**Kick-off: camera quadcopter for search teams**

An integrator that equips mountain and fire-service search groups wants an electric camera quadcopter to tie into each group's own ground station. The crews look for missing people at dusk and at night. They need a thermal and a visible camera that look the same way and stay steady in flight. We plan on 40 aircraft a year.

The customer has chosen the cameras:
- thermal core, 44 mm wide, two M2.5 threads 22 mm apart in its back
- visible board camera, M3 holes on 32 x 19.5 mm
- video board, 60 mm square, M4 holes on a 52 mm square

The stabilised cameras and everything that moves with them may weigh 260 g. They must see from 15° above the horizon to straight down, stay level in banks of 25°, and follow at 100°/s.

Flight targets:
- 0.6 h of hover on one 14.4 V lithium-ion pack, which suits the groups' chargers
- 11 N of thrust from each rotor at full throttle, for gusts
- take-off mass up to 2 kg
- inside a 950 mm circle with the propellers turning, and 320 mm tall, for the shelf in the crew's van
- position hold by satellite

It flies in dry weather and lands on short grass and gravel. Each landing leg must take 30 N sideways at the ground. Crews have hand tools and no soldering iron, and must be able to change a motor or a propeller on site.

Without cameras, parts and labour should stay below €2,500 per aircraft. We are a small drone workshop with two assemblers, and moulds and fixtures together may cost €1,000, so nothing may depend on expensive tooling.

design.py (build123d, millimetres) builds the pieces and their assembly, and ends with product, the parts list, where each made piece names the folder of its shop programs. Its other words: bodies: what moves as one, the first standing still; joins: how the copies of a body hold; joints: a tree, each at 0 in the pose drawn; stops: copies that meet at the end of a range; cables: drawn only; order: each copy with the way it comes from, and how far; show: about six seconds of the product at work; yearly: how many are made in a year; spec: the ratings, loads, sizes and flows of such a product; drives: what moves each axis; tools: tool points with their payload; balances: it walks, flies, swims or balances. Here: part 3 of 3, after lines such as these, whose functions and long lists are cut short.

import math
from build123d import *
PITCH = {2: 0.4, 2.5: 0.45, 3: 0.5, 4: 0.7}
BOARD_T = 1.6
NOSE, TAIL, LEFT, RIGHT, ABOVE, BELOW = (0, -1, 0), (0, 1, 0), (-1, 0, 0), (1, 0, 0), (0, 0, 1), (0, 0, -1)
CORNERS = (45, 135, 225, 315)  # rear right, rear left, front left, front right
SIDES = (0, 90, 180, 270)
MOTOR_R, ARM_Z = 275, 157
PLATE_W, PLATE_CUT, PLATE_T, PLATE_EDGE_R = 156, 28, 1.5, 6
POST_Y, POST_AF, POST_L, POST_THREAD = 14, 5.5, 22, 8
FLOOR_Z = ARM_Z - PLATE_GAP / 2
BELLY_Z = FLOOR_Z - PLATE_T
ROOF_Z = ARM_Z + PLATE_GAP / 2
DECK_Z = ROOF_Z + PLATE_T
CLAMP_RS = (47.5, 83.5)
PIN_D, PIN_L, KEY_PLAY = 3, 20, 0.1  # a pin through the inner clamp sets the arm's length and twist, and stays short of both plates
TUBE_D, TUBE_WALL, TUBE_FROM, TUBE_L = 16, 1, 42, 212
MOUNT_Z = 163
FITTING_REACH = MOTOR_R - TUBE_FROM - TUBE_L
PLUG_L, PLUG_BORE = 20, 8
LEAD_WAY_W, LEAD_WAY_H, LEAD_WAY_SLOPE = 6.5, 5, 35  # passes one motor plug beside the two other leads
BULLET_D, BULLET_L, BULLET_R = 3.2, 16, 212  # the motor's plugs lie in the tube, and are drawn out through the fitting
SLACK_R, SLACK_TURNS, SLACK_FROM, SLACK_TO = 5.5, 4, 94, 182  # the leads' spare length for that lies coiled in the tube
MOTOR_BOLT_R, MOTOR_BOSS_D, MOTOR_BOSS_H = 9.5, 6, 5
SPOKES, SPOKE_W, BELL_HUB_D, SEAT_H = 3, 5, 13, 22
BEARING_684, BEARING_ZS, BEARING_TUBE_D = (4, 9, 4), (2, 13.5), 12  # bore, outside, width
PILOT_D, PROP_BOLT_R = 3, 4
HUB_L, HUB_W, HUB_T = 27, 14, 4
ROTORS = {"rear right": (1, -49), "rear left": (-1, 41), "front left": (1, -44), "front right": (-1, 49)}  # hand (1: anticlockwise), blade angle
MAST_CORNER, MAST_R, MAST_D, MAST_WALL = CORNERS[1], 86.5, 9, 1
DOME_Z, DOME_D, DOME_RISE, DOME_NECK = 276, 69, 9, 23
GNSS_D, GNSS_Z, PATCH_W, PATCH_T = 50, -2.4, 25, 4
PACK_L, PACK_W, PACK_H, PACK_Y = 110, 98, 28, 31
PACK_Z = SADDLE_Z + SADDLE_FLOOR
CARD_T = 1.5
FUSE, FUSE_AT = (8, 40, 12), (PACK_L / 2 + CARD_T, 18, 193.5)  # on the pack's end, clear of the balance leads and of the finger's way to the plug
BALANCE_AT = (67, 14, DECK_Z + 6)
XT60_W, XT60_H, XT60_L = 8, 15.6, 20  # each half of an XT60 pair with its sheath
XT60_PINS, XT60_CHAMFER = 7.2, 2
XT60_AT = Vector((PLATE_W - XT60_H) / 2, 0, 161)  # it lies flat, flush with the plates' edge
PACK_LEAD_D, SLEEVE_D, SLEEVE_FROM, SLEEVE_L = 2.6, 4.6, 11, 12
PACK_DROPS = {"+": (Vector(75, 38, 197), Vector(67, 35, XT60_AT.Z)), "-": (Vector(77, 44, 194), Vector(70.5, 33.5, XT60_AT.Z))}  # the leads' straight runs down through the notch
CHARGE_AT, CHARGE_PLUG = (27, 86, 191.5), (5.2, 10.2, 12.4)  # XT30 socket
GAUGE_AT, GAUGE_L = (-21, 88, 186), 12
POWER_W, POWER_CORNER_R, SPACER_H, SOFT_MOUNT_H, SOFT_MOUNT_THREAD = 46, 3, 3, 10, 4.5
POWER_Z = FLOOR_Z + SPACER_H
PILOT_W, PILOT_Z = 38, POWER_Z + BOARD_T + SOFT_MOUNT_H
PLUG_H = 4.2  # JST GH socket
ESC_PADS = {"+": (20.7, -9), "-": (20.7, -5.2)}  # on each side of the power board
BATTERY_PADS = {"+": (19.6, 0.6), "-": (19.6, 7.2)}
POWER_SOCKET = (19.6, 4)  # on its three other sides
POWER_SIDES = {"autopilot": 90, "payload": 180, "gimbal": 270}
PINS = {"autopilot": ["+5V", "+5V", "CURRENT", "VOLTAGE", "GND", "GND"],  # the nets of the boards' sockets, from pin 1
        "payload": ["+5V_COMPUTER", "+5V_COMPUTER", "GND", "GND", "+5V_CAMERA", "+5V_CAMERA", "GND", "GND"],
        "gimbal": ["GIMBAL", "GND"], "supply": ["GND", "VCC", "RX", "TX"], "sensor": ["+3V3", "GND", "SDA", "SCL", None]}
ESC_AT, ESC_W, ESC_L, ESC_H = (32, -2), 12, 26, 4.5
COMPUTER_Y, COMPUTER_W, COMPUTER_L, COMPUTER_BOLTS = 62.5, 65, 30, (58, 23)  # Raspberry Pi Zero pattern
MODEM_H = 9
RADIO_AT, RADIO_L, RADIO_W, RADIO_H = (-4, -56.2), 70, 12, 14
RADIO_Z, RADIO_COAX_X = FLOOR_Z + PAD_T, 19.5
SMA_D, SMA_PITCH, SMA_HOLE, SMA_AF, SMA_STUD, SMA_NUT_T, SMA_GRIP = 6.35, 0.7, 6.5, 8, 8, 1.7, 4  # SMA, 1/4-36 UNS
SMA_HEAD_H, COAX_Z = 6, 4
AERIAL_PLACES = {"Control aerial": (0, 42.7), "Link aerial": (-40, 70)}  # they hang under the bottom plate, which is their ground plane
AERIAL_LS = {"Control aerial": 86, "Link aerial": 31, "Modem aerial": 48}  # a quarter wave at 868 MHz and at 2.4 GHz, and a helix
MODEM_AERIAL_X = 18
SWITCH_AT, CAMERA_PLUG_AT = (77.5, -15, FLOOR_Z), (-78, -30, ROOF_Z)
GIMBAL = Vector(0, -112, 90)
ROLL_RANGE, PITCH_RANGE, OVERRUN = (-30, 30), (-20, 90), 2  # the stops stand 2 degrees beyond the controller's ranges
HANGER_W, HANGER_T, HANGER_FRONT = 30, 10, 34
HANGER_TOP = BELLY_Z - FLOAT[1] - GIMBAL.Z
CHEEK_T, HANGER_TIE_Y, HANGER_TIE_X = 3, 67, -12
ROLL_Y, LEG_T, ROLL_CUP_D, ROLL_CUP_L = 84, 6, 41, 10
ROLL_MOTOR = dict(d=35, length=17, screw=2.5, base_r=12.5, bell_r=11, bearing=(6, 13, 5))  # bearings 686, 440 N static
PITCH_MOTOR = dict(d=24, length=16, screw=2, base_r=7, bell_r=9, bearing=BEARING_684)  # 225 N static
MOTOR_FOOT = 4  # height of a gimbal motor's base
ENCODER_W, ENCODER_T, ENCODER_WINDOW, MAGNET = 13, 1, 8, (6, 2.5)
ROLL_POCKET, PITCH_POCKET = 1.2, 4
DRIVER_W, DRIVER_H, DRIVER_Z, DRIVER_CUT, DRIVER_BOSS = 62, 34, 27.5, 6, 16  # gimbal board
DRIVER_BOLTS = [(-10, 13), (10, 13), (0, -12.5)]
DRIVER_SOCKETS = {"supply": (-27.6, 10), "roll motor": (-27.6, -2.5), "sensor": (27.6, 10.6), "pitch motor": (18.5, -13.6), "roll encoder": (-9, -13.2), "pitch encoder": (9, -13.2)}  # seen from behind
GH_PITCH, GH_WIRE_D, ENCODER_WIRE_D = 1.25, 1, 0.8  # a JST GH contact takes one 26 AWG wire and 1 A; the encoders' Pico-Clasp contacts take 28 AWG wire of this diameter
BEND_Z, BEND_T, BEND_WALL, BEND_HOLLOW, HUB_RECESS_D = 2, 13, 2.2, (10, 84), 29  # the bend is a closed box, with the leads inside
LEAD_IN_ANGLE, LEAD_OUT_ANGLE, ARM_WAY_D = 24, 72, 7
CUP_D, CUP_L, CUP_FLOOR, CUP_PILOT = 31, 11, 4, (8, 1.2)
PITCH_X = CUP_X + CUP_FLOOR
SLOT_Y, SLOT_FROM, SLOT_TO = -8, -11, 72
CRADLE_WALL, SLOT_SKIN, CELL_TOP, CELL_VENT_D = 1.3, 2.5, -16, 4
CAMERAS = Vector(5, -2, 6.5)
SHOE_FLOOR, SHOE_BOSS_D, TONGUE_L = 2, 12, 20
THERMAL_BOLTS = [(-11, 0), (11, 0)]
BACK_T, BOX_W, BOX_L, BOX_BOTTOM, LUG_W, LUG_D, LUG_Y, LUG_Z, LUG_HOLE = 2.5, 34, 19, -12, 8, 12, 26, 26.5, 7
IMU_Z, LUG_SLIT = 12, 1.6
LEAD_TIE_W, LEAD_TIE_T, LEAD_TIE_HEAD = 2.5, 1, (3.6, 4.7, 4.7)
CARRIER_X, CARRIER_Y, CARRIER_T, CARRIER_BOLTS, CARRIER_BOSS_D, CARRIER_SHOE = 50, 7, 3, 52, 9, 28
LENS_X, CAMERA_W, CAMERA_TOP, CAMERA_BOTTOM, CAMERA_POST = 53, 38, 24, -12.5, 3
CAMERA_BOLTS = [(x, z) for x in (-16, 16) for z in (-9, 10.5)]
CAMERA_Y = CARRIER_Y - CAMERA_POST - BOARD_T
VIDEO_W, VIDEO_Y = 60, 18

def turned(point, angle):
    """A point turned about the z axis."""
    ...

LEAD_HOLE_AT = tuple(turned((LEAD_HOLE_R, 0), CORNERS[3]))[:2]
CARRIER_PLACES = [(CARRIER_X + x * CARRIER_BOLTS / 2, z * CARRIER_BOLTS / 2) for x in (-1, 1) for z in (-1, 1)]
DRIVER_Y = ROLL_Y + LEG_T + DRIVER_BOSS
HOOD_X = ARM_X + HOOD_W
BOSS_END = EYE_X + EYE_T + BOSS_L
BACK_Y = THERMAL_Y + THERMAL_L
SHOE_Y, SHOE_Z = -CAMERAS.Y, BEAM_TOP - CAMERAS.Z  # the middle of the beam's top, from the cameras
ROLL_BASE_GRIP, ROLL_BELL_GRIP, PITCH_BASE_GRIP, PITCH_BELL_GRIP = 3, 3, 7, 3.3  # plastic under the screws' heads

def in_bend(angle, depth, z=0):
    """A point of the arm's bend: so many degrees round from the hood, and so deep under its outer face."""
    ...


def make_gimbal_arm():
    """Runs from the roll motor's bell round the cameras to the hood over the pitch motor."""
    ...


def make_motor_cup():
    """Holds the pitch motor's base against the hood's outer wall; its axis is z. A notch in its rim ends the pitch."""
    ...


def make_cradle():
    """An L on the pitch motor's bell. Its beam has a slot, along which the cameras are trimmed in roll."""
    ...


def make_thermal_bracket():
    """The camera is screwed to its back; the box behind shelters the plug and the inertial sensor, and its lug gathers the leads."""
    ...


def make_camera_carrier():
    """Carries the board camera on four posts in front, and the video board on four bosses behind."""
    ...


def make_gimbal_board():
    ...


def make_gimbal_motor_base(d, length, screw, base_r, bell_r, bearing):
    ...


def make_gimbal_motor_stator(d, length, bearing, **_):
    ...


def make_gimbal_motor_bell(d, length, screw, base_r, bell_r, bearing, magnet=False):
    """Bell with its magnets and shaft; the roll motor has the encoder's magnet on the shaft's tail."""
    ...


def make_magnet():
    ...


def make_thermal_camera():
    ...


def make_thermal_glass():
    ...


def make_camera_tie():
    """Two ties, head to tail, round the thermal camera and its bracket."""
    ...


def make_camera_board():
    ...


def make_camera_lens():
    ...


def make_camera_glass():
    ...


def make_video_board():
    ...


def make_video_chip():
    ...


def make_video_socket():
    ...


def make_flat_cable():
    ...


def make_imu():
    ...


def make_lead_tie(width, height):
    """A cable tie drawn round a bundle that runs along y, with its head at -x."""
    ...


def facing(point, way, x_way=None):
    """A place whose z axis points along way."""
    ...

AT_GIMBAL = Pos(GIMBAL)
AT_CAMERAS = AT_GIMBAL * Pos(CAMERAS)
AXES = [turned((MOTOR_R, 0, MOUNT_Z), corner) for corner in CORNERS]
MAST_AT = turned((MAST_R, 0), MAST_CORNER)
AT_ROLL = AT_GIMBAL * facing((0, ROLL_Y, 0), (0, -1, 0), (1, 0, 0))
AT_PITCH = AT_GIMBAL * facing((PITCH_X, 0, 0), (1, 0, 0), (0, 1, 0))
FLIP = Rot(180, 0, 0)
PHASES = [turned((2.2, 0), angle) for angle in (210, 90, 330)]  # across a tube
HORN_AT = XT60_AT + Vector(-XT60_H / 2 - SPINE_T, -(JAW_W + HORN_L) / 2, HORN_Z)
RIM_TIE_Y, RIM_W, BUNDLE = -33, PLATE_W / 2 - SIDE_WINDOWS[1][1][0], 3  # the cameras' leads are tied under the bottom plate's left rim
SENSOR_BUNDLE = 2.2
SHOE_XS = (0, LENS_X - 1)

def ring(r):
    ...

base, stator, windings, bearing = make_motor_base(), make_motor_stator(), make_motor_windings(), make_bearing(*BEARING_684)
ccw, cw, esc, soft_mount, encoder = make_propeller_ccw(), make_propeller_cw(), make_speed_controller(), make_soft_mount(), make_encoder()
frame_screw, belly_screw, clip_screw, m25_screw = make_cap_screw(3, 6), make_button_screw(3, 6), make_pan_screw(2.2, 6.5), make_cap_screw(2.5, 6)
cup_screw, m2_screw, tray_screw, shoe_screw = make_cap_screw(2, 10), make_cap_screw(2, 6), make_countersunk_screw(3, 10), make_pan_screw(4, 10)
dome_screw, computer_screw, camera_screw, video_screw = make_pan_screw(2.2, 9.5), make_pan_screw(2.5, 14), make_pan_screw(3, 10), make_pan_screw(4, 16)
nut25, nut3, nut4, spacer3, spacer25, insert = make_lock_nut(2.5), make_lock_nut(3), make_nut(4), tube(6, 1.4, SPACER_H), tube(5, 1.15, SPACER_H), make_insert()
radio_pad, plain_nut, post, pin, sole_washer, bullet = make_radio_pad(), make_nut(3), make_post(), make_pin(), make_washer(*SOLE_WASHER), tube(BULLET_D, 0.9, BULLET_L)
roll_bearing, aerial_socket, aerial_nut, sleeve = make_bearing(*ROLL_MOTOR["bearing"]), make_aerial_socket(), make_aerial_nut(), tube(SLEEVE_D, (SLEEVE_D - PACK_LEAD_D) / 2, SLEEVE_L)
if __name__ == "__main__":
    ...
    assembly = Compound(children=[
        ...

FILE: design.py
        AT_GIMBAL * Pos((HANGER_TIE_X - HANGER_W / 2 - SENSOR_BUNDLE) / 2, HANGER_TIE_Y, HANGER_TOP - (HANGER_T + LEAD_TIE_T) / 2) * make_lead_tie(HANGER_TIE_X + HANGER_W / 2 + SENSOR_BUNDLE, HANGER_T - LEAD_TIE_T),  # Hanger tie-1
        *[AT_GIMBAL * facing((x, DRIVER_Y, DRIVER_Z + z), TAIL) * insert for x, z in DRIVER_BOLTS],  # Insert
        AT_GIMBAL * facing((0, DRIVER_Y, DRIVER_Z), TAIL, LEFT) * make_gimbal_board(),  # Gimbal board-1
        *[AT_GIMBAL * facing((x, DRIVER_Y + BOARD_T, DRIVER_Z + z), TAIL) * m2_screw for x, z in DRIVER_BOLTS],  # Screw M2
        AT_ROLL * make_gimbal_motor_base(**ROLL_MOTOR),  # Roll motor base-1
        AT_ROLL * make_gimbal_motor_stator(**ROLL_MOTOR),  # Roll motor stator-1
        *[AT_ROLL * Pos(0, 0, z) * roll_bearing for z in (0, ROLL_MOTOR["length"] - MOTOR_FOOT - ROLL_MOTOR["bearing"][2])],  # Roll motor bearing
        AT_ROLL * make_gimbal_motor_bell(**ROLL_MOTOR, magnet=True),  # Roll motor bell-1
        *[AT_ROLL * bolt * Pos(0, 0, -ROLL_BASE_GRIP) * FLIP * m25_screw for bolt in ring(ROLL_MOTOR["base_r"])],  # Screw M2.5
        *[AT_ROLL * bolt * Pos(0, 0, ROLL_MOTOR["length"] + ROLL_BELL_GRIP) * m25_screw for bolt in ring(ROLL_MOTOR["bell_r"])],  # Screw M2.5
        AT_ROLL * Pos(0, 0, ROLL_POCKET - LEG_T) * encoder,  # Encoder-1
        AT_GIMBAL * make_gimbal_arm(),  # Gimbal arm-1
        AT_GIMBAL * facing((HOOD_X - PITCH_POCKET, 0, 0), LEFT, TAIL) * encoder,  # Encoder-2
        AT_PITCH * Pos(0, 0, -CUP_FLOOR) * make_motor_cup(),  # Motor cup-1
        AT_PITCH * make_gimbal_motor_base(**PITCH_MOTOR),  # Pitch motor base-1
        AT_PITCH * make_gimbal_motor_stator(**PITCH_MOTOR),  # Pitch motor stator-1
        *[AT_PITCH * Pos(0, 0, z) * bearing for z in (0, PITCH_MOTOR["length"] - MOTOR_FOOT - BEARING_684[2])],  # Pitch motor bearing
        AT_PITCH * make_gimbal_motor_bell(**PITCH_MOTOR),  # Pitch motor bell-1
        *[AT_PITCH * bolt * Pos(0, 0, -PITCH_BASE_GRIP) * FLIP * cup_screw for bolt in ring(PITCH_MOTOR["base_r"])],  # Cup screw
        *[AT_PITCH * bolt * Pos(0, 0, PITCH_MOTOR["length"] + PITCH_BELL_GRIP) * m2_screw for bolt in ring(PITCH_MOTOR["bell_r"])],  # Screw M2
        AT_GIMBAL * make_cradle(),  # Cradle-1
        AT_GIMBAL * facing((BOSS_END, 0, 0), LEFT) * make_magnet(),  # Encoder magnet-1
        AT_CAMERAS * make_thermal_bracket(),  # Thermal bracket-1
        AT_CAMERAS * make_camera_carrier(),  # Camera carrier-1
        *[AT_CAMERAS * Pos(x, SHOE_Y + SLOT_Y, SHOE_Z - SLOT_SKIN) * FLIP * shoe_screw for x in SHOE_XS],  # Bracket screw
        *[AT_CAMERAS * Pos(x, SHOE_Y + SLOT_Y, SHOE_Z + SHOE_FLOOR) * nut4 for x in SHOE_XS],  # White nut M4
        AT_CAMERAS * make_thermal_camera(),  # Thermal camera-1
        AT_CAMERAS * make_thermal_glass(),  # Thermal glass-1
        *[AT_CAMERAS * facing((x, BACK_Y + BACK_T, z), TAIL) * m25_screw for x, z in THERMAL_BOLTS],  # Screw M2.5
        AT_CAMERAS * make_camera_tie(),  # Camera tie-1
        AT_CAMERAS * Pos((LUG_W + LEAD_TIE_HEAD[1]) / 2, LUG_Y, LUG_Z) * Rot(0, 0, -90) * make_lead_tie(5.5, 5.5),  # Lug tie-1
        AT_CAMERAS * facing((0, BACK_Y + BACK_T, IMU_Z), TAIL, RIGHT) * make_imu(),  # Inertial sensor-1
        AT_CAMERAS * Pos(LENS_X, 0, 0) * make_camera_board(),  # Camera board-1
        AT_CAMERAS * Pos(LENS_X, 0, 0) * make_camera_lens(),  # Camera lens-1
        AT_CAMERAS * Pos(LENS_X, 0, 0) * make_camera_glass(),  # Camera glass-1
        *[AT_CAMERAS * facing((LENS_X + x, CAMERA_Y, z), NOSE) * camera_screw for x, z in CAMERA_BOLTS],  # Camera screw
        *[AT_CAMERAS * facing((LENS_X + x, CARRIER_Y + CARRIER_T, z), TAIL) * plain_nut for x, z in CAMERA_BOLTS],  # Camera nut
        AT_CAMERAS * Pos(CARRIER_X, 0, 0) * make_video_board(),  # Video board-1
        AT_CAMERAS * Pos(CARRIER_X, 0, 0) * make_video_chip(),  # Video regulator-1
        AT_CAMERAS * Pos(CARRIER_X, 0, 0) * make_video_socket(),  # Video socket-1
        *[AT_CAMERAS * facing((x, VIDEO_Y + BOARD_T, z), TAIL) * video_screw for x, z in CARRIER_PLACES],  # Video screw
        *[AT_CAMERAS * facing((x, CARRIER_Y, z), NOSE, (0, 0, 1)) * nut4 for x, z in CARRIER_PLACES],  # Black nut M4
        AT_CAMERAS * make_flat_cable(),  # Flat cable-1
    ])


# ---------------------------------------------------------------- leads
def rounded(points, bend):
    """Places and directions along a polygon whose corners are rounded."""
    runs = [b - a for a, b in zip(points, points[1:])]
    turns = [0, *(math.tan(math.radians(a.get_angle(b)) / 2) for a, b in zip(runs, runs[1:])), 0]
    through = [(points[0], runs[0])]
    for k in range(1, len(runs)):
        radius = min(bend, runs[k - 1].length / (turns[k - 1] + turns[k]), runs[k].length / (turns[k] + turns[k + 1]))
        for run, side in ((runs[k - 1], -1), (runs[k], 1)):
            point = points[k] + run.normalized() * side * radius * turns[k]
            if (point - through[-1][0]).length > 1 and (point - points[-1]).length > 1:
                through.append((point, run))
    return through + [(points[-1], runs[-1])]


def lead(d, colour, *way, bend=None):
    """A body's name among the points starts the stretch that is fixed to it; between two stretches the lead hangs free."""
    body, stretches = "frame", {}
    for step in way:
        if isinstance(step, str):
            body = step
        else:
            stretches.setdefault(body, []).append(Vector(*step))
    return {"d": d, "finish": colour + " plastic", "through": [[body, [round(v, 2) for v in point], [round(v, 3) for v in run.normalized()]]
                                                               for body, points in stretches.items() for point, run in rounded(points, bend or 12 * d)]}


def g(x, y, z):
    """A point of the gimbal."""
    return GIMBAL + Vector(x, y, z)


def c(x, y, z):
    """A point of the cameras."""
    return GIMBAL + CAMERAS + Vector(x, y, z)


def pin_offset(name, pin):
    """How far a pin of a JST GH socket lies from its middle, toward the last pin."""
    return GH_PITCH * (pin - (len(PINS[name]) + 1) / 2)


def pin_of(name, net):
    return PINS[name].index(net) + 1


def power_socket(name, pin, out=0):
    """The mouth of one way of a socket on the power board, or a point so far out in front of it."""
    return turned((POWER_EDGE + out, POWER_SOCKET[1] + pin_offset(name, pin), POWER_PLUG_Z), POWER_SIDES[name])


def driver_socket(name, out=0, aside=0):
    """The mouth of a socket on the gimbal board, or a point so far out in front of it; aside picks one of its ways."""
    x, z = DRIVER_SOCKETS[name]
    way, across = (Vector(0, 0, -1), Vector(1, 0, 0)) if z < DRIVER_CUT - DRIVER_H / 2 else (Vector(-math.copysign(1, x), 0, 0), Vector(0, 0, 1))
    return g(-x, DRIVER_Y + BOARD_T + PLUG_H / 2, DRIVER_Z + z) + way * (2 + out) + across * aside


def through_arm(first, z, k):
    """A lead's way along the hollow bend and out at its back; k picks one of three that lie side by side."""
    inside = [in_bend(angle, BEND_T / 2 + 1, z + k) for angle in (first, (first + LEAD_OUT_ANGLE) / 2)]
    return [GIMBAL + point for point in (*inside, in_bend(LEAD_OUT_ANGLE, BEND_T / 2 + 1, z + k), in_bend(LEAD_OUT_ANGLE, -6, z + k))]


RED, BLACK, WHITE, GREEN, YELLOW, BLUE, ORANGE = "#c8281e", "black", "white", "#2aa884", "#e8c81e", "#3c6ec8", "#e8821e"
POWER_TOP, PILOT_PLUG_Z, ESC_TOP = POWER_Z + BOARD_T, PILOT_Z + BOARD_T + PLUG_H / 2, FLOOR_Z + ESC_H
POWER_PLUG_Z, MODEM_PLUG_Z = POWER_TOP + PLUG_H / 2, BELLY_Z - SPACER_H - BOARD_T - PLUG_H / 2
POWER_EDGE, PILOT_EDGE, COMPUTER_EDGE = POWER_SOCKET[0] + 2, PILOT_W / 2, COMPUTER_Y - COMPUTER_L / 2
CORES = (-1.2, 0, 1.2)
QUAD = [Vector(x, 0, z) / 2 for z in (-1, 1) for x in (-1, 1)]  # four wires in a square

def drive_leads(side):
    """One rotor's leads: supply and signal to its controller, and three phases past the pin, round their coil, through their plugs and up the fitting's way."""
    x, y = ESC_AT
    on_side = lambda *points: [turned(p, side) for p in points]
    on_arm = lambda *points: [turned(p, side + CORNERS[0]) for p in points]
    leads = [lead(1, WHITE, *on_side((PILOT_EDGE, -7.6, PILOT_PLUG_Z), (25, -7.6, PILOT_PLUG_Z), (x - 2, -3, ESC_TOP + 7), (x + 4, -7.6, ESC_TOP)), bend=4)]
    for pole, colour in (("+", RED), ("-", BLACK)):
        px, py = ESC_PADS[pole]
        leads.append(lead(1.8, colour, *on_side((px, py, POWER_TOP), ((px + x + 1) / 2, py - 1.5, POWER_TOP + 8), (x + 1, py - 3, ESC_TOP))))
    way, rise = MOTOR_R - FITTING_REACH - PLUG_BORE / 4, MOUNT_Z + MOTOR_BOSS_H - 1 - ARM_Z
    mouth = way + (MOUNT_Z - ARM_Z) / math.tan(math.radians(LEAD_WAY_SLOPE))
    for k, phase in enumerate(PHASES, -1):
        aside, z = -PIN_D if k < 0 else PIN_D, ARM_Z + phase.Y
        square = [turned(phase.normalized() * SLACK_R * math.sqrt(2), 90 * n) for n in range(4 * SLACK_TURNS + 1)]
        coil = [(SLACK_FROM + (SLACK_TO - SLACK_FROM) * n / (4 * SLACK_TURNS), corner.X, ARM_Z + corner.Y) for n, corner in enumerate(square)]
        leads.append(lead(1.4, BLACK, *on_side((x - 3 * k, y + ESC_L / 2, FLOOR_Z + 2), (x - 3 * k, y + ESC_L / 2 + 4.5, FLOOR_Z + 2)),
                          *on_arm((TUBE_FROM - 7, aside, z), (CLAMP_RS[1], aside, z), *coil, (BULLET_R - 20, phase.X, z), (BULLET_R + BULLET_L + 8, phase.X, z),
                                  (way, 1.4 * k, ARM_Z), (mouth, 1.4 * k, MOUNT_Z), (way + rise + 1.2, 1.4 * k, ARM_Z + rise + 0.5)), bend=8))
    return leads


def battery_leads(pole, colour, side):
    """The pack's lead, the positive one from its fuse, drops through the notch to its plug. The aircraft's has a loop, so that the pair comes 30 mm out of the frame, and is tied before it reaches its pad."""
    x, z, pad = XT60_AT.X + side * XT60_PINS / 2, XT60_AT.Z, BATTERY_PADS[pole]
    start, drop = PACK_DROPS[pole]
    tie_x, tie_z, reach = HORN_AT.X - PACK_LEAD_D / 2, HORN_AT.Z + side * PACK_LEAD_D / 2, -41 - side
    return [lead(PACK_LEAD_D, colour, (PACK_END + (FUSE[0] if pole == "+" else 0), start.Y - 3, start.Z - side), start, drop, (x, XT60_L, z), bend=8),
            lead(PACK_LEAD_D, colour, (x, -XT60_L, z), (x + 1.5 - 1.5 * side, reach, z + 1.5 - 1.5 * side), (tie_x - 2.5, reach, tie_z - 1.5 + 1.5 * side), (tie_x - 0.5, HORN_AT.Y - 12, tie_z), (tie_x, pad[1], tie_z),
                 (42, pad[1], tie_z + 1), (28, pad[1], 160), (*pad, POWER_TOP), bend=8)]


def in_lug(offset):
    """A lead's way through the cradle's lug and the tie beside it, which takes the pull."""
    return [c(x, LUG_Y + offset.X, LUG_Z + offset.Z) for x in (-BOX_W / 2 - 2, LUG_W + 6)]


def camera_leads(k, colour, d, *sources):
    """One of the four wires that feed the cameras and bring their video back; a supply's two wires meet in one contact of the camera plug.
    From the tie on the plate's rim to the lug it hangs free for 155 mm, of which the travel takes 146."""
    x, y, z = CAMERA_PLUG_AT
    dx, _, dz = square = QUAD[k] * 1.5
    tie_x, tie_z = (RIM_W - PLATE_W) / 2, BELLY_Z - BUNDLE / 2
    shift = lambda *points: [Vector(*p) + square for p in points]
    to_thermal = [c(16 - dx, 38, 24), c(10 - dx, 47, 4), c(4 + dx, 36, 1.5), c(4 + dx, BACK_Y + 4, 1.5)]
    to_video = [c(CARRIER_X - 21 + dx, VIDEO_Y + 20, 13), c(CARRIER_X - 21 + dx, VIDEO_Y + BOARD_T + PLUG_H, 13)]
    return [*[lead(d, colour, *source, *shift((-66, -6, z - 8 - n * d), (x - 6, -6, z - 3 - n * d), (x - 3, y + 6, z - 3 - n * d))) for n, source in enumerate(sources)],
            lead(1.3, colour, *shift((x - 3, y - 6, z - 3), (x - 3, y - 15 - dz, z - 3), (x - 7, y - 15 - dz, ARM_Z - 4 - 2 * dz), (x - 7, y + 20 - dz, ARM_Z - 6 - 2 * dz),
                                     (x - 4, y + 20 - dz, tie_z - 3), (tie_x, RIM_TIE_Y + 5, tie_z), (tie_x, RIM_TIE_Y - 8, tie_z), g(-71, 48, 47)),
                 "arm", *shift(g(-52, 4, 49 + 3 * dz), g(-38, -14, 47 + 3 * dz), g(-29, 0, 40 + 3 * dz)),  # the middle of the loop, which the hood lifts as it rolls
                 "cradle", *in_lug(square + Vector(0, 0, -1.1)), *(to_thermal if colour in (RED, BLACK) else to_video))]


def sensor_lead(k, net, colour):
    """One of the inertial sensor's four wires. From the tie on the hanger to the lug it hangs free for 125 mm, of which the travel takes 108."""
    square, way, pin = QUAD[k] * 1.1, 1.2 * k - 1.8, pin_offset("sensor", pin_of("sensor", net))
    tie = g(-(HANGER_W + SENSOR_BUNDLE) / 2, HANGER_TIE_Y, HANGER_TOP - HANGER_T + 4) + square
    return lead(GH_WIRE_D, colour, driver_socket("sensor", 0, pin), driver_socket("sensor", 10, pin), g(-36, 90, 36) + square, tie + Vector(0, 8, 0), tie - Vector(0, 6, 0), g(-24, 40, 46) + square,
                "arm", g(-29, 8, 49) + square, g(-28, -5, 49) + square, g(-21, -5, 47) + square, g(-20, 2, 44) + square,
                "cradle", *in_lug(square + Vector(0, 0, 1.5)), c(12 + square.X, 40, 24 + square.Z), c(-5 + way, 42, IMU_Z), c(-5 + way, BACK_Y + BACK_T + 5.2, IMU_Z), bend=7)


GAUGE_X, GAUGE_Y, GAUGE_Z = GAUGE_AT
CHARGE_X, CHARGE_Y, CHARGE_Z = CHARGE_AT
WAY_X, WAY_Y = LEAD_HOLE_AT
PACK_END = PACK_L / 2 + CARD_T
COAX_D, COAX_LOW, COAX_RUN = 1.13, FLOOR_Z + 0.9, -19.3
SUPPLY_WAY = {net: -pin_offset("supply", pin_of("supply", net)) for net in PINS["supply"]}  # pin 1 of the gimbal's supply socket lies at the top
# Rails. 14.4 V (16.8 V full), 42 A at most: 70 A battery with its protection board and 50 A fuse, 60 A XT60 pair, shunt on the power board,
# then to each 20 A speed controller (18 AWG), which limits at 10 A (full throttle takes 8.5 A), and, behind a 1 A fuse, to the gimbal board.
# Three converters on the power board, each with its own current limit, so that a fault in the payload leaves the autopilot running:
# 5 V 2 A gives 0.6 A to the autopilot alone, which feeds the radio, the satellite receiver and the safety switch;
# 5 V 3 A gives 0.8 A, and 2.4 A in the modem's bursts, on two contacts a pole, to the computer with its modem;
# 5 V 2 A gives 1.1 A, on two contacts a pole and through the camera plug, to the thermal camera and on to the video board,
# which feeds the board camera by the flat cable.
# 3.3 V on the gimbal board for its processor, both encoders and the inertial sensor; its two three-phase bridges drive the roll and pitch motors.
# Its plugs differ by pin-out: JST GH of 3 ways for the motors, 4 for the supply and 5 for the inertial sensor, and Molex Pico-Clasp of 3 ways for the encoders.
# Each rotor motor has three phase leads through its arm, each with a plug, and each controller a signal lead from the autopilot.
# The radio and the computer each reach their aerial under the belly by a coaxial lead; the modem's is screwed to it.
# The safety switch and the transmitter's kill switch stop the rotors' signals; the XT60 pair is the hard isolator. There are no brakes and no fans.
# Data lines beside a supply pair, and the plugs' housings at the boards, are not all drawn
cables = [
    *battery_leads("+", RED, -1),
    *battery_leads("-", BLACK, 1),
    *[lead(1.2, BLACK if k == 2 else RED, (PACK_END, BALANCE_AT[1] + 2.5 * k, PACK_Z + 6), (PACK_END + 3, BALANCE_AT[1] + 2.5 * k, PACK_Z + 5), (BALANCE_AT[0] - 4, BALANCE_AT[1] + 2.5 * k, BALANCE_AT[2]),
           (BALANCE_AT[0] + 4, BALANCE_AT[1] + 2.5 * k, BALANCE_AT[2])) for k in range(-2, 3)],  # balance lead
    *[lead(1.6, colour, (CHARGE_X + 15 + k, PACK_Y + PACK_W / 2 - 1, PACK_Z + 9), (CHARGE_X + 12 + k, CHARGE_Y + k, 177), (CHARGE_X, CHARGE_Y + k, 177), (CHARGE_X, CHARGE_Y + k, CHARGE_Z - CHARGE_PLUG[2] / 2))
      for k, colour in ((-2.5, RED), (2.5, BLACK))],  # charge lead
    *[cable for side in SIDES for cable in drive_leads(side)],
    *[lead(GH_WIRE_D, colour, power_socket("autopilot", pin), power_socket("autopilot", pin, 7.4), *[(-pin_offset("autopilot", pin), y, PILOT_PLUG_Z) for y in (29, PILOT_EDGE)])
      for pin, colour in enumerate((RED, WHITE, YELLOW, BLACK), 2)],  # autopilot's supply, and the battery's current and voltage
    *[lead(GH_WIRE_D, colour, power_socket("payload", k + 1), power_socket("payload", k + 1, 21 + k) + Vector(0, 0, 2), (-43 - k, 13, 154 + k), (-28, 16, 159 + k), (-11, 33, 159 + k),
           *[(-16.5 - k, y, POWER_PLUG_Z) for y in (39, COMPUTER_EDGE)]) for k, colour in enumerate((RED, RED, BLACK, BLACK))],  # computer's supply
    lead(1.2, BLUE, (-7.6, PILOT_EDGE, PILOT_PLUG_Z), (-7.6, 30, PILOT_PLUG_Z), (-8, 40, POWER_PLUG_Z), (-8, COMPUTER_EDGE, POWER_PLUG_Z)),  # autopilot to computer
    *[lead(1.3, colour, (COMPUTER_W / 2, COMPUTER_Y + k, POWER_PLUG_Z), (39.5, COMPUTER_Y + k, POWER_PLUG_Z), (39.5 + k, 84, POWER_PLUG_Z), (39.5 + k, 84, MODEM_PLUG_Z), (39.5, COMPUTER_Y + k, MODEM_PLUG_Z), (COMPUTER_W / 2, COMPUTER_Y + k, MODEM_PLUG_Z))
      for k, colour in ((-1, RED), (1, BLACK))],  # computer to modem, round the tail's edge
    *[lead(1.2, colour, (*tuple(MAST_AT + turned((0, k), MAST_CORNER))[:2], DOME_Z + GNSS_Z - 3), (*tuple(MAST_AT + turned((0, k), MAST_CORNER))[:2], DECK_Z + 1.4), (-50 - k, 50 - k, DECK_Z + 1.4), (-38, 60 - k, DECK_Z + 1.4),
           (-21, 61 - k, DECK_Z + 1.4), (-14, 59 - k, 161), (3 - k, 44, PILOT_PLUG_Z), (7.6 - k, PILOT_EDGE, PILOT_PLUG_Z), bend=6) for k, colour in ((-0.7, RED), (0.7, BLACK))],  # satellite receiver, down the mast
    *[lead(1.2, colour, (-22 + k, RADIO_AT[1] - 2, RADIO_Z + RADIO_H), (-20 + k, RADIO_AT[1] + 1, ROOF_Z - 1.1), (-8 + k, -42, ROOF_Z - 1.1), (k, -32, PILOT_PLUG_Z), (k, -PILOT_EDGE, PILOT_PLUG_Z), bend=5)
      for k, colour in ((-0.7, RED), (0.7, BLACK))],  # radio
    lead(COAX_D, YELLOW, (RADIO_AT[0] + RADIO_COAX_X, RADIO_AT[1] - RADIO_W / 2, COAX_LOW), (13, -65, COAX_LOW), (-4, -65, COAX_LOW), (COAX_RUN, -69, COAX_LOW), (COAX_RUN, 26, COAX_LOW),
         (-16, AERIAL_PLACES["Control aerial"][1], FLOOR_Z + COAX_Z), Vector(*AERIAL_PLACES["Control aerial"], FLOOR_Z + COAX_Z) - Vector(2.5, 0, 0), bend=4),  # radio to its aerial
    lead(COAX_D, BLACK, (-23, 61, POWER_TOP), (-27, 61, POWER_PLUG_Z), (AERIAL_PLACES["Link aerial"][0], 61, FLOOR_Z + COAX_Z + 1),
         Vector(*AERIAL_PLACES["Link aerial"], FLOOR_Z + COAX_Z) - Vector(0, 2.5, 0), bend=4),  # computer to its aerial
    *[lead(1.2, colour, (-10 + k, -10, PACK_Z + 1.2), (-10 + k, -20, PACK_Z + 0.2), (-10 + k, -28.5, DECK_Z + 4), (-12 + k, -28.5, PILOT_PLUG_Z), (-2 + k, -PILOT_EDGE, PILOT_PLUG_Z), bend=4.5)
      for k, colour in ((-0.7, YELLOW), (0.7, RED))],  # a thermistor that stays on the tray and touches the pack in the saddle's notch
    *[lead(1.4, colour, (-42 + k, PACK_Y + PACK_W / 2, PACK_Z + PACK_H / 2), (-44 + k, GAUGE_Y, 192), (-37, GAUGE_Y, 205 - k), (GAUGE_X - k, GAUGE_Y, 199.5), (GAUGE_X - k, GAUGE_Y, GAUGE_Z + GAUGE_L / 2))
      for k, colour in ((-1, RED), (1, YELLOW))],  # the pack's gauge reports to the computer, through a plug that is parted when the pack is changed
    *[lead(1.4, colour, (GAUGE_X - k, GAUGE_Y, GAUGE_Z - GAUGE_L / 2), (GAUGE_X - k, GAUGE_Y, 172), (-19 - k, 61, 172), (-16 - k, 58, 160), (-14 - k, 50, POWER_TOP + PLUG_H)) for k, colour in ((-1, RED), (1, YELLOW))],
    *[lead(1.2, colour, (PILOT_EDGE, 7.6 + k, PILOT_PLUG_Z), (36, 10 + k, PILOT_PLUG_Z - 1), (51 + k, 15, FLOOR_Z + 2), (53 + k, SWITCH_AT[1] + k, FLOOR_Z + 2), (SWITCH_AT[0] - 5.5, SWITCH_AT[1] + k, FLOOR_Z + 2), bend=6)
      for k, colour in ((-2.5, GREEN), (2.5, WHITE))],  # safety switch
    *[lead(GH_WIRE_D, colour, power_socket("gimbal", pin_of("gimbal", source)), power_socket("gimbal", pin_of("gimbal", source), 6.4 - k), (WAY_X, WAY_Y - 1.5 + k, POWER_PLUG_Z), (WAY_X, WAY_Y - 1.5 + k, 127), (42, -22, 127 + k),
           driver_socket("supply", 12, SUPPLY_WAY[net]), driver_socket("supply", 0, SUPPLY_WAY[net]), bend=5) for k, source, net, colour in ((-0.7, "GIMBAL", "VCC", RED), (0.7, "GND", "GND", BLACK))],  # gimbal's supply
    lead(GH_WIRE_D, GREEN, (7.6, -PILOT_EDGE, PILOT_PLUG_Z), (7.6, -26, PILOT_PLUG_Z), (WAY_X + 1, WAY_Y + 1, 161), (WAY_X + 1, WAY_Y + 1, 130), (45, -22, 130),
         driver_socket("supply", 15, SUPPLY_WAY["RX"]), driver_socket("supply", 0, SUPPLY_WAY["RX"]), bend=6),  # gimbal's commands
    *[lead(1, WHITE, g(ROLL_MOTOR["d"] / 2, ROLL_Y - MOTOR_FOOT / 2, k), g(40, ROLL_Y - MOTOR_FOOT / 2, k), driver_socket("roll motor", 11, k), driver_socket("roll motor", 0, k), bend=8) for k in CORES],
    *[lead(ENCODER_WIRE_D, BLACK, g(k, ROLL_Y + LEG_T - ROLL_POCKET + ENCODER_T, -3), g(k, DRIVER_Y + 4, -3), driver_socket("roll encoder", 11, k), driver_socket("roll encoder", 0, k)) for k in CORES],
    *[lead(1, BLACK, "arm", g(PITCH_X + 0.5, PITCH_MOTOR["d"] / 2, k), g(PITCH_X - 1, 22, k), *through_arm(28, -1.8, k),
           "frame", driver_socket("pitch motor", 12, k), driver_socket("pitch motor", 0, k), bend=5) for k in CORES],
    *[lead(ENCODER_WIRE_D, BLACK, "arm", g(HOOD_X - 2.2, ENCODER_W / 2, k), g(HOOD_X - 2.2, 17 + k, k), g(HOOD_X - 4, 17 + k, 18), GIMBAL + in_bend(LEAD_IN_ANGLE + k, BEND_T / 2, 16.5),
           GIMBAL + in_bend(LEAD_IN_ANGLE + k, BEND_T / 2, 3 + k), *through_arm(38, 1.8, k), "frame", driver_socket("pitch encoder", 12, k), driver_socket("pitch encoder", 0, k), bend=4) for k in CORES],
    *[sensor_lead(k, net, colour) for k, (net, colour) in enumerate((("+3V3", RED), ("GND", BLACK), ("SDA", BLUE), ("SCL", ORANGE)))],
    *[lead(1.2, colour, "cradle", c(k, BACK_Y + 4, 0), c(k, 39 - k, -2), c(CARRIER_X - 21 - k, 39 - k, -6), c(CARRIER_X - 21 - k, VIDEO_Y + BOARD_T + PLUG_H, -6), bend=8)
      for k, colour in ((-1.3, RED), (0, BLACK), (1.3, WHITE))],  # thermal camera to video board
    *[cable for k, colour in enumerate((RED, BLACK)) for cable in camera_leads(k, colour, GH_WIRE_D, *[[power_socket("payload", pin), power_socket("payload", pin, 20) + Vector(0, 0, 1.5)] for pin in (5 + 2 * k, 6 + 2 * k)])],
    *[cable for k, colour in enumerate((GREEN, WHITE), 2) for cable in camera_leads(k, colour, 1.3, [(-18 + 1.4 * k, COMPUTER_EDGE, POWER_PLUG_Z), (-18 + 1.4 * k, 38, 154), (-22, 22, 160), (-30, 11, 159), (-46, 7 + k, 163)])],
]


# ---------------------------------------------------------------- product
def copies(name, first, last=None):
    """Names of a piece's copies: the first so many, or from first to last."""
    return [f"{name}-{k}" for k in (range(first, last + 1) if last else range(1, first + 1))]


def one(*names):
    return [name + "-1" for name in names]


def made(folder, material, finish):
    return {"folder": folder, "material": material, "finish": finish}


def unit(name, material, finish, grams, **more):
    return {"bought": name, "material": material, "finish": finish, "grams": grams, **more}


def standard(name, finish="blackened steel", **more):
    return {"bought": name, "finish": finish, **more}


def nylon(name, colour, grams):
    return standard(name, colour + " plastic", material="PA6", grams=grams)


def tapped(d, places, start, end):
    return [{"male": False, "d": d, "pitch": PITCH[d], "from": [x, y, start], "to": [x, y, end]} for x, y in places]


def circle(r):
    return [tuple(turned((r, 0), angle))[:2] for angle in CORNERS]


def put(names, way, travel=40):
    return {"put": [names] if isinstance(names, str) else names, "from": list(way), "travel": travel}


def gimbal_motor(title, name, size, grams):
    return {f"{title} motor base": unit(name, "aluminium", "dark grey paint", grams[0], threads=tapped(size["screw"], circle(size["base_r"]), 0, MOTOR_FOOT)),
            f"{title} motor stator": unit(name, "copper on silicon steel", "copper", grams[1]),
            f"{title} motor bearing": unit(name, "steel", "steel", grams[3]),
            f"{title} motor bell": unit(name, "aluminium and steel", "aluminium", grams[2], threads=tapped(size["screw"], circle(size["bell_r"]), size["length"], size["length"] - MOTOR_FOOT + 0.3))}


def sma(male, at, start, end):
    return [{"male": male, "d": SMA_D, "pitch": SMA_PITCH, "from": [*at, start], "to": [*at, end]}]


CARBON = "phenolic laminate"
LAY_UP = {"plate": "T300 3K twill in epoxy, 0/90 and 45 degrees", "tube": "T700 in epoxy, roll-wrapped, 3K twill over plies at 0 degrees", "rod": "T700 in epoxy, pultruded"}  # the rod bears 1400 MPa; 30 N at a foot bends it with 480
WEAVE, NYLON_WHITE, NYLON_BLACK, PCB_GREEN = "#2b2c2e plastic", "#f4f3ec plastic", "#252528 plastic", "#1f8a4c plastic"
MOTOR = "brushless outrunner motor 3006, 470 KV, 12 slots 14 poles, 16.8 V 12 A, shaft 4"
PACK = "lithium-ion battery pack 4S 14.4 V 7 Ah 70 A, four pouch cells 6.5 x 70 x 100, with protection board, 50 A 32 V fuse in the positive lead, thermistor, charge and balance leads"
THERMAL = "thermal camera core 640 x 512, 5 V 1.5 W, with germanium lens"
CAMERA = "board camera 1080p, 3.3 V 0.8 W, with lens and holder"
VIDEO = "video encoder board 60 x 60, 5 V 3 W"
TIE = "cable tie 2.5 x 100, nylon"
XT60 = "XT60 connector pair with sheaths, 60 A"
SMA = "right-angle SMA bulkhead socket on a 1.13 mm coaxial lead"
STATOR_PARTS, BELL_PARTS = ("Motor base", "Motor stator", "Motor windings"), ("Motor bell", "Motor magnets", "Motor shaft", "Motor clip")
BALLS = copies("Damper", 2) + copies("Rear damper", 2)
PROPELLERS = ["Propeller CCW-1", "Propeller CW-1", "Propeller CCW-2", "Propeller CW-2"]
ROLL_UNIT = one("Roll motor base", "Roll motor stator", "Roll motor bell") + copies("Roll motor bearing", 2)
PITCH_UNIT = one("Pitch motor base", "Pitch motor stator", "Pitch motor bell") + copies("Pitch motor bearing", 2)


def arm_steps(n):
    return {"group": f"arm {n}", "steps": [
        {"put": [f"Arm fitting-{n}"]},
        put([f"{part}-{n}" for part in STATOR_PARTS + BELL_PARTS] + copies("Motor bearing", 2 * n - 1, 2 * n), ABOVE),
        put(copies("Motor screw", 4 * n - 3, 4 * n), BELOW),
        put(copies("Motor plug", 3 * n - 2, 3 * n), turned(LEFT, CORNERS[n - 1])),
        put(f"Arm tube-{n}", turned(LEFT, CORNERS[n - 1]), 60),
        put(f"Upper leg-{n}", BELOW),
        put(f"Lower leg-{n}", BELOW),
        {"group": f"foot {n}", "steps": [{"put": [f"Foot-{n}"]}, put(f"Sole washer-{n}", ABOVE)]},
        put(f"@foot {n}", BELOW)]}


def tied(*names):
    return {"put": one(*names), "in_place": "tied"}


# The gimbal is built, balanced and tried on the bench, and is buttoned on to its dampers as one unit
GIMBAL_STEPS = [
    {"put": ["Hanger-1"]},
    put(copies("Insert", 3), TAIL),
    put(ROLL_UNIT, NOSE, 80),
    put(copies("Screw M2.5", 4), TAIL),
    put("Encoder-1", TAIL),
    put("Gimbal board-1", TAIL),
    put(copies("Screw M2", 3), TAIL),
    {"group": "arm", "steps": [{"put": ["Gimbal arm-1"]}, put("Encoder-2", RIGHT)]},
    put("@arm", NOSE, 100),
    put(copies("Screw M2.5", 5, 8), NOSE),
    {"group": "thermal", "steps": [{"put": ["Thermal bracket-1"]}, put("Inertial sensor-1", TAIL), put("White nut M4-2", ABOVE), put(one("Thermal camera", "Thermal glass"), NOSE),
                                   put(copies("Screw M2.5", 9, 10), TAIL), tied("Camera tie")]},
    {"group": "cradle", "steps": [
        {"put": ["Cradle-1"]}, put("Encoder magnet-1", RIGHT), put(PITCH_UNIT, LEFT), put(copies("Screw M2", 4, 7), RIGHT), put("Motor cup-1", LEFT),
        put("Camera carrier-1", ABOVE), put("White nut M4-3", ABOVE), put("Bracket screw-2", BELOW),
        put(one("Camera board", "Camera lens", "Camera glass"), NOSE), put(copies("Camera screw", 4), NOSE), put(copies("Camera nut", 4), TAIL),
        put(one("Video board", "Video regulator", "Video socket"), TAIL), put(copies("Video screw", 4), TAIL), put(copies("Black nut M4", 4), NOSE), put("Flat cable-1", ABOVE),
        {"put": ["@thermal"], "path": [[-3.5, 0, 0], [0, 0, 70]]}, put("Bracket screw-1", BELOW)]},
    {"put": ["@cradle"], "path": [[1.5, 0, 0], [0, -90, 0]]},
    put(copies("Cup screw", 4), LEFT),
    tied("Hanger tie", "Lug tie"),
    put("Hanger screw-1", BELOW, 25),
    put("Catch sleeve-1", ABOVE),
]


product = {
    "name": "Carbon camera quadcopter with thermal and visible gimbal",
    "yearly": 40,
    "balances": True,
    "pieces": {
        "Bottom plate": made("bottom_plate", CARBON, WEAVE),
        "Top plate": made("top_plate", CARBON, WEAVE),
        "Arm tube": made("arm_tube", CARBON, WEAVE),
        "Upper leg": made("upper_leg", CARBON, "#444446 plastic"),
        "Lower leg": made("lower_leg", CARBON, WEAVE),
        "Mast": made("mast", CARBON, WEAVE),
        "Foot": made("foot", "rubber EPDM", "black rubber"),
        "Battery tape": made("battery_tape", "fabric", "black rubber"),  # self-adhesive hook-and-loop, both halves
        "Arm clamp": made("arm_clamp", "PA12", NYLON_BLACK),
        "Plug clip": made("plug_clip", "PA12", NYLON_BLACK),
        "Arm fitting": made("arm_fitting", "PA12", NYLON_WHITE),
        "Mast foot": made("mast_foot", "PA12", NYLON_WHITE),
        "Dome base": made("dome_base", "PA12", NYLON_WHITE),
        "Dome cap": made("dome_cap", "PA12", NYLON_WHITE),
        "Battery tray": made("battery_tray", "PA12", NYLON_WHITE),
        "Battery saddle": made("battery_saddle", "PA12", NYLON_WHITE),
        "Hanger": made("hanger", "PA12", NYLON_WHITE),
        "Gimbal arm": made("gimbal_arm", "PA12", NYLON_WHITE),
        "Motor cup": made("motor_cup", "PA12", NYLON_WHITE),
        "Cradle": made("cradle", "PA12", NYLON_WHITE),
        "Thermal bracket": made("thermal_bracket", "PA12", NYLON_WHITE),
        "Camera carrier": made("camera_carrier", "PA12", NYLON_WHITE),
        "Power board": made("power_board", "FR4", "black plastic"),
        "Gimbal board": made("gimbal_board", "FR4", "black plastic"),
        "Motor base": unit(MOTOR, "aluminium 7075", "black anodised", 4.4, threads=tapped(3, circle(MOTOR_BOLT_R), 0, MOTOR_BOSS_H)),
        "Motor stator": unit(MOTOR, "silicon steel", "blackened steel", 12.8),
        "Motor windings": unit(MOTOR, "copper", "copper", 9),
        "Motor bearing": unit(MOTOR, "steel", "steel", 1),
        "Motor bell": unit(MOTOR, "aluminium 7075", "#0a94d0 paint", 4.5, threads=tapped(2.5, circle(PROP_BOLT_R), SEAT_H, SEAT_H - HUB_T)),
        "Motor magnets": unit(MOTOR, "neodymium magnets in a steel ring", "blackened steel", 12.5),
        "Motor shaft": unit(MOTOR, "stainless steel", "steel", 2.3),
        "Motor clip": unit(MOTOR, "spring steel", "steel", 0.1),
        "Propeller CCW": unit("carbon propeller 12.3 x 4.2 inch, anticlockwise, two-screw hub", "carbon and epoxy", "#3a3b3d plastic", 14),
        "Propeller CW": unit("carbon propeller 12.3 x 4.2 inch, clockwise, two-screw hub", "carbon and epoxy", "#3a3b3d plastic", 14),
        "Motor plug": unit("bullet connector pair 2 mm, 25 A, in its sleeve", "brass", "black plastic", 0.3),
        "Speed controller": unit("brushless speed controller 20 A, 16.8 V, with current limit, set to 10 A", "FR4", "#1e3c78 plastic", 6),
        "Autopilot": unit("autopilot board 38 x 38 with gyroscopes, accelerometers and barometer, 5 V 1.5 W", "FR4", "#20242a plastic", 11),
        "Computer": unit("companion computer 65 x 30 with 2.4 GHz link on a U.FL socket, 5 V 2 W", "FR4", PCB_GREEN, 24),
        "Modem": unit("mobile data modem 65 x 30 with heat spreader and SMA socket, 5 V 2 W", "aluminium", "aluminium", 34,
                      threads=sma(True, (MODEM_AERIAL_X, 0), MODEM_H + SMA_GRIP + 1, MODEM_H)),
        "Radio": unit("868 MHz control and telemetry radio with coaxial socket, 5 V 1 W", "FR4", "black plastic", 12),
        "Radio pad": unit("double-sided foam pad 12 x 8 x 2", "foam", "black rubber", 0.1),
        "Aerial socket": unit(SMA, "brass", "brass", 2.2, threads=sma(True, (0, 0), -SMA_STUD, 0)),
        "Aerial nut": unit("nut 1/4-36 for an SMA bulkhead socket", "brass", "brass", 0.3, threads=sma(False, (0, 0), 0, SMA_NUT_T)),
        **{name: unit(f"whip aerial {band}, SMA, {AERIAL_LS[name]} long", "TPE", "black plastic", grams, threads=sma(False, (0, 0), 0, SMA_GRIP))
           for name, band, grams in (("Control aerial", "868 MHz", 5), ("Link aerial", "2.4 GHz", 3), ("Modem aerial", "700 to 2700 MHz", 4))},
        "Radio strap": unit("hook-and-loop strap 18 x 200", "fabric", "#232528 rubber", 2, flexible=True),
        "Satellite receiver": unit("satellite receiver with patch antenna and compass, 50 round, 5 V 0.3 W", "FR4", PCB_GREEN, 18),
        "Safety switch": unit("arming safety switch with lamp, 3.3 V", "PA6", "#1e6ed2 plastic", 1.5),
        "Camera plug": unit("in-line connector pair, 4 ways, 3 A", "PA6", "black plastic", 1.2),
        "Battery": unit(PACK, "cells in shrink film", "#101012 paint", 520),
        "Battery end card": unit(PACK, "card", "#9aa060 plastic", 2),
        "Battery fuse": unit(PACK, "PA6", "#c8281e plastic", 7),
        "Balance plug": unit(PACK, "PA6", "white plastic", 0.5),
        "Charge plug": unit(PACK, "PA6", "#f0b410 plastic", 1),
        "Lead sleeve": unit("heat-shrink sleeve, 12 long", "HDPE", "#e03a32 plastic", 0.1),
        "Gauge plug": unit("in-line connector pair, 2 ways, 1 A", "PA6", "black plastic", 0.4),
        "Battery socket": unit(XT60, "PA6", "#f0d010 plastic", 4),
        "Battery plug": unit(XT60, "PA6", "#f0d010 plastic", 4),
        **gimbal_motor("Roll", "brushless gimbal motor 3006, 12 slots 14 poles, 16.8 V 0.5 A, 0.08 N m, with encoder magnet", ROLL_MOTOR, (10, 17, 19, 2.7)),
        **gimbal_motor("Pitch", "brushless gimbal motor 1906, 12 slots 14 poles, 16.8 V 0.5 A, 0.033 N m", PITCH_MOTOR, (5, 8, 11, 1)),
        "Encoder": unit("magnetic angle sensor board 13 x 13, 12 bit, 3.3 V", "FR4", PCB_GREEN, 0.6),
        "Encoder magnet": standard("MAGNET 6x2.5", "steel"),  # magnetised across its diameter
        "Inertial sensor": unit("six-axis inertial sensor board 18 x 12, 3.3 V", "FR4", PCB_GREEN, 1),
        "Thermal camera": unit(THERMAL, "aluminium", "#18181a paint", 72, threads=[{"male": False, "d": 2.5, "pitch": PITCH[2.5], "from": [x, BACK_Y, z], "to": [x, BACK_Y - 5, z]} for x, z in THERMAL_BOLTS]),
        "Thermal glass": unit(THERMAL, "germanium", "chrome", 2.4),
        "Camera tie": unit("two cable ties 3.6 x 100, nylon, joined head to tail", "PA6", "black plastic", 1.2, flexible=True),
        **{name: unit(TIE, "PA6", "black plastic", 0.2, flexible=True) for name in ("Supply tie", "Rim tie", "Hanger tie", "Lug tie")},
        "Camera board": unit(CAMERA, "FR4", PCB_GREEN, 5),
        "Camera lens": unit(CAMERA, "ABS", "#1c1c20 plastic", 14),
        "Camera glass": unit(CAMERA, "glass", "#06080a paint", 1),
        "Video board": unit(VIDEO, "FR4", PCB_GREEN, 15),
        "Video regulator": unit(VIDEO, "epoxy", "black plastic", 0.1),
        "Video socket": unit(VIDEO, "PA6", "#ece6d0 plastic", 0.2),
        "Flat cable": unit("flat flexible cable, 15 ways at 1 mm", "copper", "white plastic", 0.4, flexible=True),  # copper strips in polyester film
        "Soft mount": unit("anti-vibration standoff M3 x 10, rubber between two brass nuts", "rubber", "black rubber", 0.6, threads=tapped(3, [(0, 0)], 0, SOFT_MOUNT_THREAD) + tapped(3, [(0, 0)], SOFT_MOUNT_H, SOFT_MOUNT_H - SOFT_MOUNT_THREAD)),
        **{name: unit("hollow damping ball 12 x 14 for 6.5 mm holes, silicone, 2 N/mm", "silicone", "black rubber", 0.5, flexible=True) for name in ("Damper", "Rear damper")},  # the gimbal nods on them at 10 Hz, against 68 Hz of the rotors in hover
        "Lead grommet": unit("rubber grommet for a 12 mm hole, 12 x 8, 1.5 mm panel", "rubber", "black rubber", 0.7, flexible=True),
        "Notch grommet": unit("rubber grommet for a 14 mm hole, 14 x 10, 1.5 mm panel, slit", "rubber", "black rubber", 0.8, flexible=True),
        "Catch sleeve": unit("brass spacer tube 5 x 4.2, 14 long", "brass", "brass", 0.7),
        "Catch washer": unit("large washer ISO 7093 M4, 12 x 1", "steel", "blackened steel", 0.8),
        "Sole washer": standard("ISO7089 M2.5", "steel"),
        "Frame post": unit("hexagon standoff M3 x 22, 5.5 across flats, tapped at both ends", "aluminium", "black anodised", 1.3,
                           threads=tapped(3, [(0, 0)], 0, POST_THREAD) + tapped(3, [(0, 0)], POST_L, POST_L - POST_THREAD)),
        "Arm pin": standard("ISO2338 3x20", "steel"),
        "Stack spacer": unit("round spacer M3 x 3, bore 3.2, outside 6, nylon", "PA6", "white plastic", 0.07),
        "Computer spacer": unit("round spacer M2.5 x 3, bore 2.7, outside 5, nylon", "PA6", "white plastic", 0.05),
        "Frame screw": standard("ISO4762 M3x6"),
        "Belly screw": standard("ISO7380 M3x6"),
        "Mast screw": standard("ISO4762 M3x10"),
        "Flush mast screw": standard("ISO10642 M3x10"),
        "Clip screw": standard("TAPPING 2.2x6.5"),
        "Hanger screw": standard("ISO4762 M4x20"),
        "Screw M2.5": standard("ISO4762 M2.5x6", "steel"),
        "Screw M2": standard("ISO4762 M2x6"),
        "Cup screw": standard("ISO4762 M2x10", "steel"),
        "Motor screw": standard("ISO7380 M3x8", "steel"),
        "Propeller screw": standard("ISO7380 M2.5x8", "steel"),
        "Stack screw": standard("ISO7380 M3x10"),
        "Autopilot screw": standard("ISO7380 M3x5"),
        "Tray screw": standard("ISO10642 M3x10"),
        "Nut M3": standard("ISO10511 M3"),
        "Dome screw": standard("TAPPING 2.2x9.5", "steel"),
        "Computer screw": standard("ISO7045 M2.5x14"),
        "Computer nut": standard("ISO10511 M2.5"),
        "Insert": standard("INSERT M2x3", "brass"),
        "Bracket screw": nylon("ISO7045 M4x10", "white", 0.3),
        "Camera screw": nylon("ISO7045 M3x10", "#d8dcdc", 0.15),
        "Camera nut": nylon("ISO4032 M3", "white", 0.06),
        "Video screw": nylon("ISO7045 M4x16", "black", 0.4),
        "White nut M4": nylon("ISO4032 M4", "#dfe3ea", 0.12),
        "Black nut M4": nylon("ISO4032 M4", "black", 0.12),
    },
    "bodies": {
        "frame": ["Bottom plate-1"],
        **{f"{name} rotor": [f"{part}-{n}" for part in BELL_PARTS] + [PROPELLERS[n - 1]] + copies("Propeller screw", 2 * n - 1, 2 * n) for n, name in enumerate(ROTORS, 1)},
        "arm": one("Gimbal arm", "Roll motor bell", "Motor cup", "Pitch motor base", "Pitch motor stator") + ["Encoder-2"] + copies("Pitch motor bearing", 2) + copies("Screw M2.5", 5, 8) + copies("Cup screw", 4),
        "cradle": one("Cradle", "Pitch motor bell", "Encoder magnet", "Thermal bracket", "Camera carrier", "Thermal camera", "Thermal glass", "Camera tie", "Inertial sensor", "Camera board", "Camera lens", "Camera glass",
                      "Video board", "Video regulator", "Video socket", "Flat cable", "Lug tie") + copies("Screw M2", 4, 7) + copies("Screw M2.5", 9, 10) + copies("Bracket screw", 2) + copies("White nut M4", 2, 3)
                  + copies("Camera screw", 4) + copies("Camera nut", 4) + copies("Video screw", 4) + copies("Black nut M4", 4),
    },
    # Steel screws in metal threads go in with medium threadlocker, the frame's at 0.6 N m, but the mast's and the rotor motors', which bear on printed nylon, at 0.2 N m;
    # steel nuts have a nylon ring, and nylon nuts get a drop of locking varnish.
    # Each arm is pinned, and shut between the halves of its two clamps, which the plates press together.
    # The printed halves are gauged on the tube and paired, so that each clamp stands its take-up over the posts within 0.1.
    "joins": [
        *[[f"{a}-{n}", f"{b}-{n}", how] for n in range(1, 5) for a, b, how in (("Arm fitting", "Arm tube", "glue"), ("Upper leg", "Arm fitting", "glue"), ("Lower leg", "Upper leg", "glue"), ("Foot", "Lower leg", "press"))],
        *[one(a, b) + ["glue"] for a, b in (("Mast", "Mast foot"), ("Dome base", "Mast"), ("Battery tape", "Battery tray"), ("Notch grommet", "Top plate"), ("Battery", "Battery saddle"), ("Encoder", "Hanger"), ("Encoder magnet", "Cradle"),
                                            ("Inertial sensor", "Thermal bracket"), ("Camera glass", "Camera lens"), ("Battery end card", "Battery"), ("Battery fuse", "Battery end card"), ("Catch sleeve", "Hanger"))],
        ["Encoder-2", "Gimbal arm-1", "glue"],
        *[[pad, part, "glue"] for pad in copies("Radio pad", 2) for part in one("Bottom plate", "Radio")],
        *[[part, "Bottom plate-1", "glue"] for part in copies("Speed controller", 4) + ["Safety switch-1"]],  # double-sided foam tape, which also insulates
        *[one(a, b) + ["glue"] for a, b in (("Battery saddle", "Battery tape"), ("Camera plug", "Top plate"))],  # hook-and-loop, parted by hand
        *[[insert, "Hanger-1", "press"] for insert in copies("Insert", 3)],  # knurled, and melted in with a hot iron
        ["Camera lens-1", "Camera board-1", "glue"],
        *[one(part, "Video board") + ["solder"] for part in ("Video regulator", "Video socket")],
        *[one(half, "Plug clip") + ["snap"] for half in ("Battery socket", "Battery plug")],
        *[[damper, seat, "snap"] for damper in BALLS for seat in one("Bottom plate", "Hanger")],
        *[one(a, b) + ["tie"] for a, b in (("Radio strap", "Radio"), ("Camera tie", "Thermal camera"), ("Supply tie", "Plug clip"), ("Rim tie", "Bottom plate"), ("Hanger tie", "Hanger"))],
        *[one("Flat cable", board) + ["press"] for board in ("Camera board", "Video board")],  # each socket has a latch that clamps the cable
    ],
    "joints": [
        *[{"name": f"{name} rotor", "type": "hinge", "on": "frame", "moves": f"{name} rotor", "at": list(axis), "axis": [0, 0, hand]} for axis, (name, (hand, angle)) in zip(AXES, ROTORS.items())],
        {"name": "roll", "type": "hinge", "on": "frame", "moves": "arm", "at": list(g(0, ROLL_Y - MOTOR_FOOT, 0)), "axis": [0, 1, 0], "range": list(ROLL_RANGE)},
        {"name": "pitch", "type": "hinge", "on": "arm", "moves": "cradle", "at": list(g(PITCH_X + MOTOR_FOOT, 0, 0)), "axis": [1, 0, 0], "range": list(PITCH_RANGE)},
    ],
    "stops": [{"joint": joint, "at": at, "between": one(*pair)} for joint, ends, pair in (("roll", ROLL_RANGE, ("Gimbal arm", "Hanger")), ("pitch", PITCH_RANGE, ("Cradle", "Motor cup")))
              for at in (ends[0] - OVERRUN, ends[1] + OVERRUN)],
    "drives": [
        # 470 KV is 0.020 N m an ampere: 3.4 A in the windings in hover at 4,100 rpm; full throttle on a full pack is 6,500 rpm, 8.5 A and 11 N of thrust
        *[{"joint": f"{name} rotor", "by": [f"Motor stator-{n}", f"Motor magnets-{n}"], "rated": 0.095, "peak": 0.175, "speed": 39000, "brake": False} for n, name in enumerate(ROTORS, 1)],
        # Direct drives, 2 to 3 W of loss at the rated torque; the controller sets the ranges
        {"joint": "roll", "by": one("Roll motor stator", "Roll motor bell"), "rated": 0.05, "peak": 0.08, "speed": 120, "brake": False},
        {"joint": "pitch", "by": one("Pitch motor stator", "Pitch motor bell"), "rated": 0.02, "peak": 0.033, "speed": 120, "brake": False},
    ],
    "tools": [{"on": "Hanger-1", "at": list(GIMBAL), "payload_kg": 0.26}],
    "cables": cables,

    "order": [
        {"put": ["Bottom plate-1"]},
        put(BALLS + copies("Aerial socket", 2) + one("Lead grommet", "Plug clip") + copies("Frame post", 16), ABOVE),
        put(copies("Belly screw", 16) + copies("Clip screw", 2) + copies("Aerial nut", 2), BELOW),
        put(copies("Stack spacer", 4) + copies("Computer spacer", 4) + copies("Speed controller", 4) + ["Safety switch-1"], ABOVE),
        put(one("Power board", "Computer"), ABOVE),
        put(copies("Computer spacer", 5, 8), BELOW),
        put("Modem-1", BELOW),
        put(copies("Stack screw", 4) + copies("Computer screw", 4), BELOW),
        put(copies("Soft mount", 4) + copies("Computer nut", 4), ABOVE),
        put("Autopilot-1", ABOVE),
        put(copies("Autopilot screw", 4), ABOVE),
        put(copies("Radio pad", 2), ABOVE),
        put("Radio-1", ABOVE),
        put("Radio strap-1", ABOVE),
        tied("Supply tie", "Rim tie"),
        put(copies("Arm clamp", 8), ABOVE),
        *[step for n in range(1, 5) for step in (arm_steps(n), put(f"@arm {n}", ABOVE))],
        put(copies("Arm pin", 4), ABOVE),
        put(copies("Arm clamp", 9, 16), ABOVE),
        {"group": "deck", "steps": [{"put": ["Top plate-1"]}, put("Battery tray-1", ABOVE), put(copies("Tray screw", 4), ABOVE), put(copies("Nut M3", 4) + ["Camera plug-1"], BELOW),
                                    put(one("Battery tape", "Notch grommet"), ABOVE)]},
        put("@deck", ABOVE),
        put(copies("Frame screw", 14) + ["Mast foot-1"], ABOVE),
        put(one("Mast screw", "Flush mast screw"), ABOVE),
        put("Mast-1", ABOVE),
        {"group": "dome", "steps": [{"put": ["Dome base-1"]}, put("Satellite receiver-1", ABOVE), put("Dome cap-1", ABOVE), put(copies("Dome screw", 3), BELOW)]},
        put("@dome", ABOVE),
        {"group": "gimbal", "steps": GIMBAL_STEPS},
        put("@gimbal", BELOW),
        {"put": ["Catch washer-1"], "path": [[0, 0, 8], [0, -30, 0]]},
        {"put": ["White nut M4-1"], "path": [[0, 0, 7], [0, -30, 0]]},
        put(one(*AERIAL_LS), BELOW),
        put("Battery saddle-1", ABOVE, 20),
        {"put": one("Battery", "Battery end card", "Battery fuse", "Balance plug", "Charge plug"), "path": [[0, 0, 10], [0, -120, 0]]},
        put(one("Battery socket", "Battery plug"), RIGHT),  # mated in the hand, outside the frame, and pushed into the clip
        put(one("Lead sleeve", "Gauge plug"), ABOVE),  # both come on their leads
        put(PROPELLERS, ABOVE),
        put(copies("Propeller screw", 8), ABOVE),
    ],
    "show": [{"move": {**{f"{name} rotor": 1008 * k for name in ROTORS}, "roll": roll, "pitch": pitch}, "seconds": 1.2, "steady": True}
             for k, (roll, pitch) in enumerate(((0, -20), (25, 20), (-25, 45), (0, 90), (0, 0)), 1)],
    "spec": {"grams": 1450, "volts": 14.4, "watts": 165, "run_hours": 0.6,
             "loads": [{"on": f"Motor base-{n}", "newtons": 11, "way": list(ABOVE)} for n in range(1, 5)]},  # full thrust
}
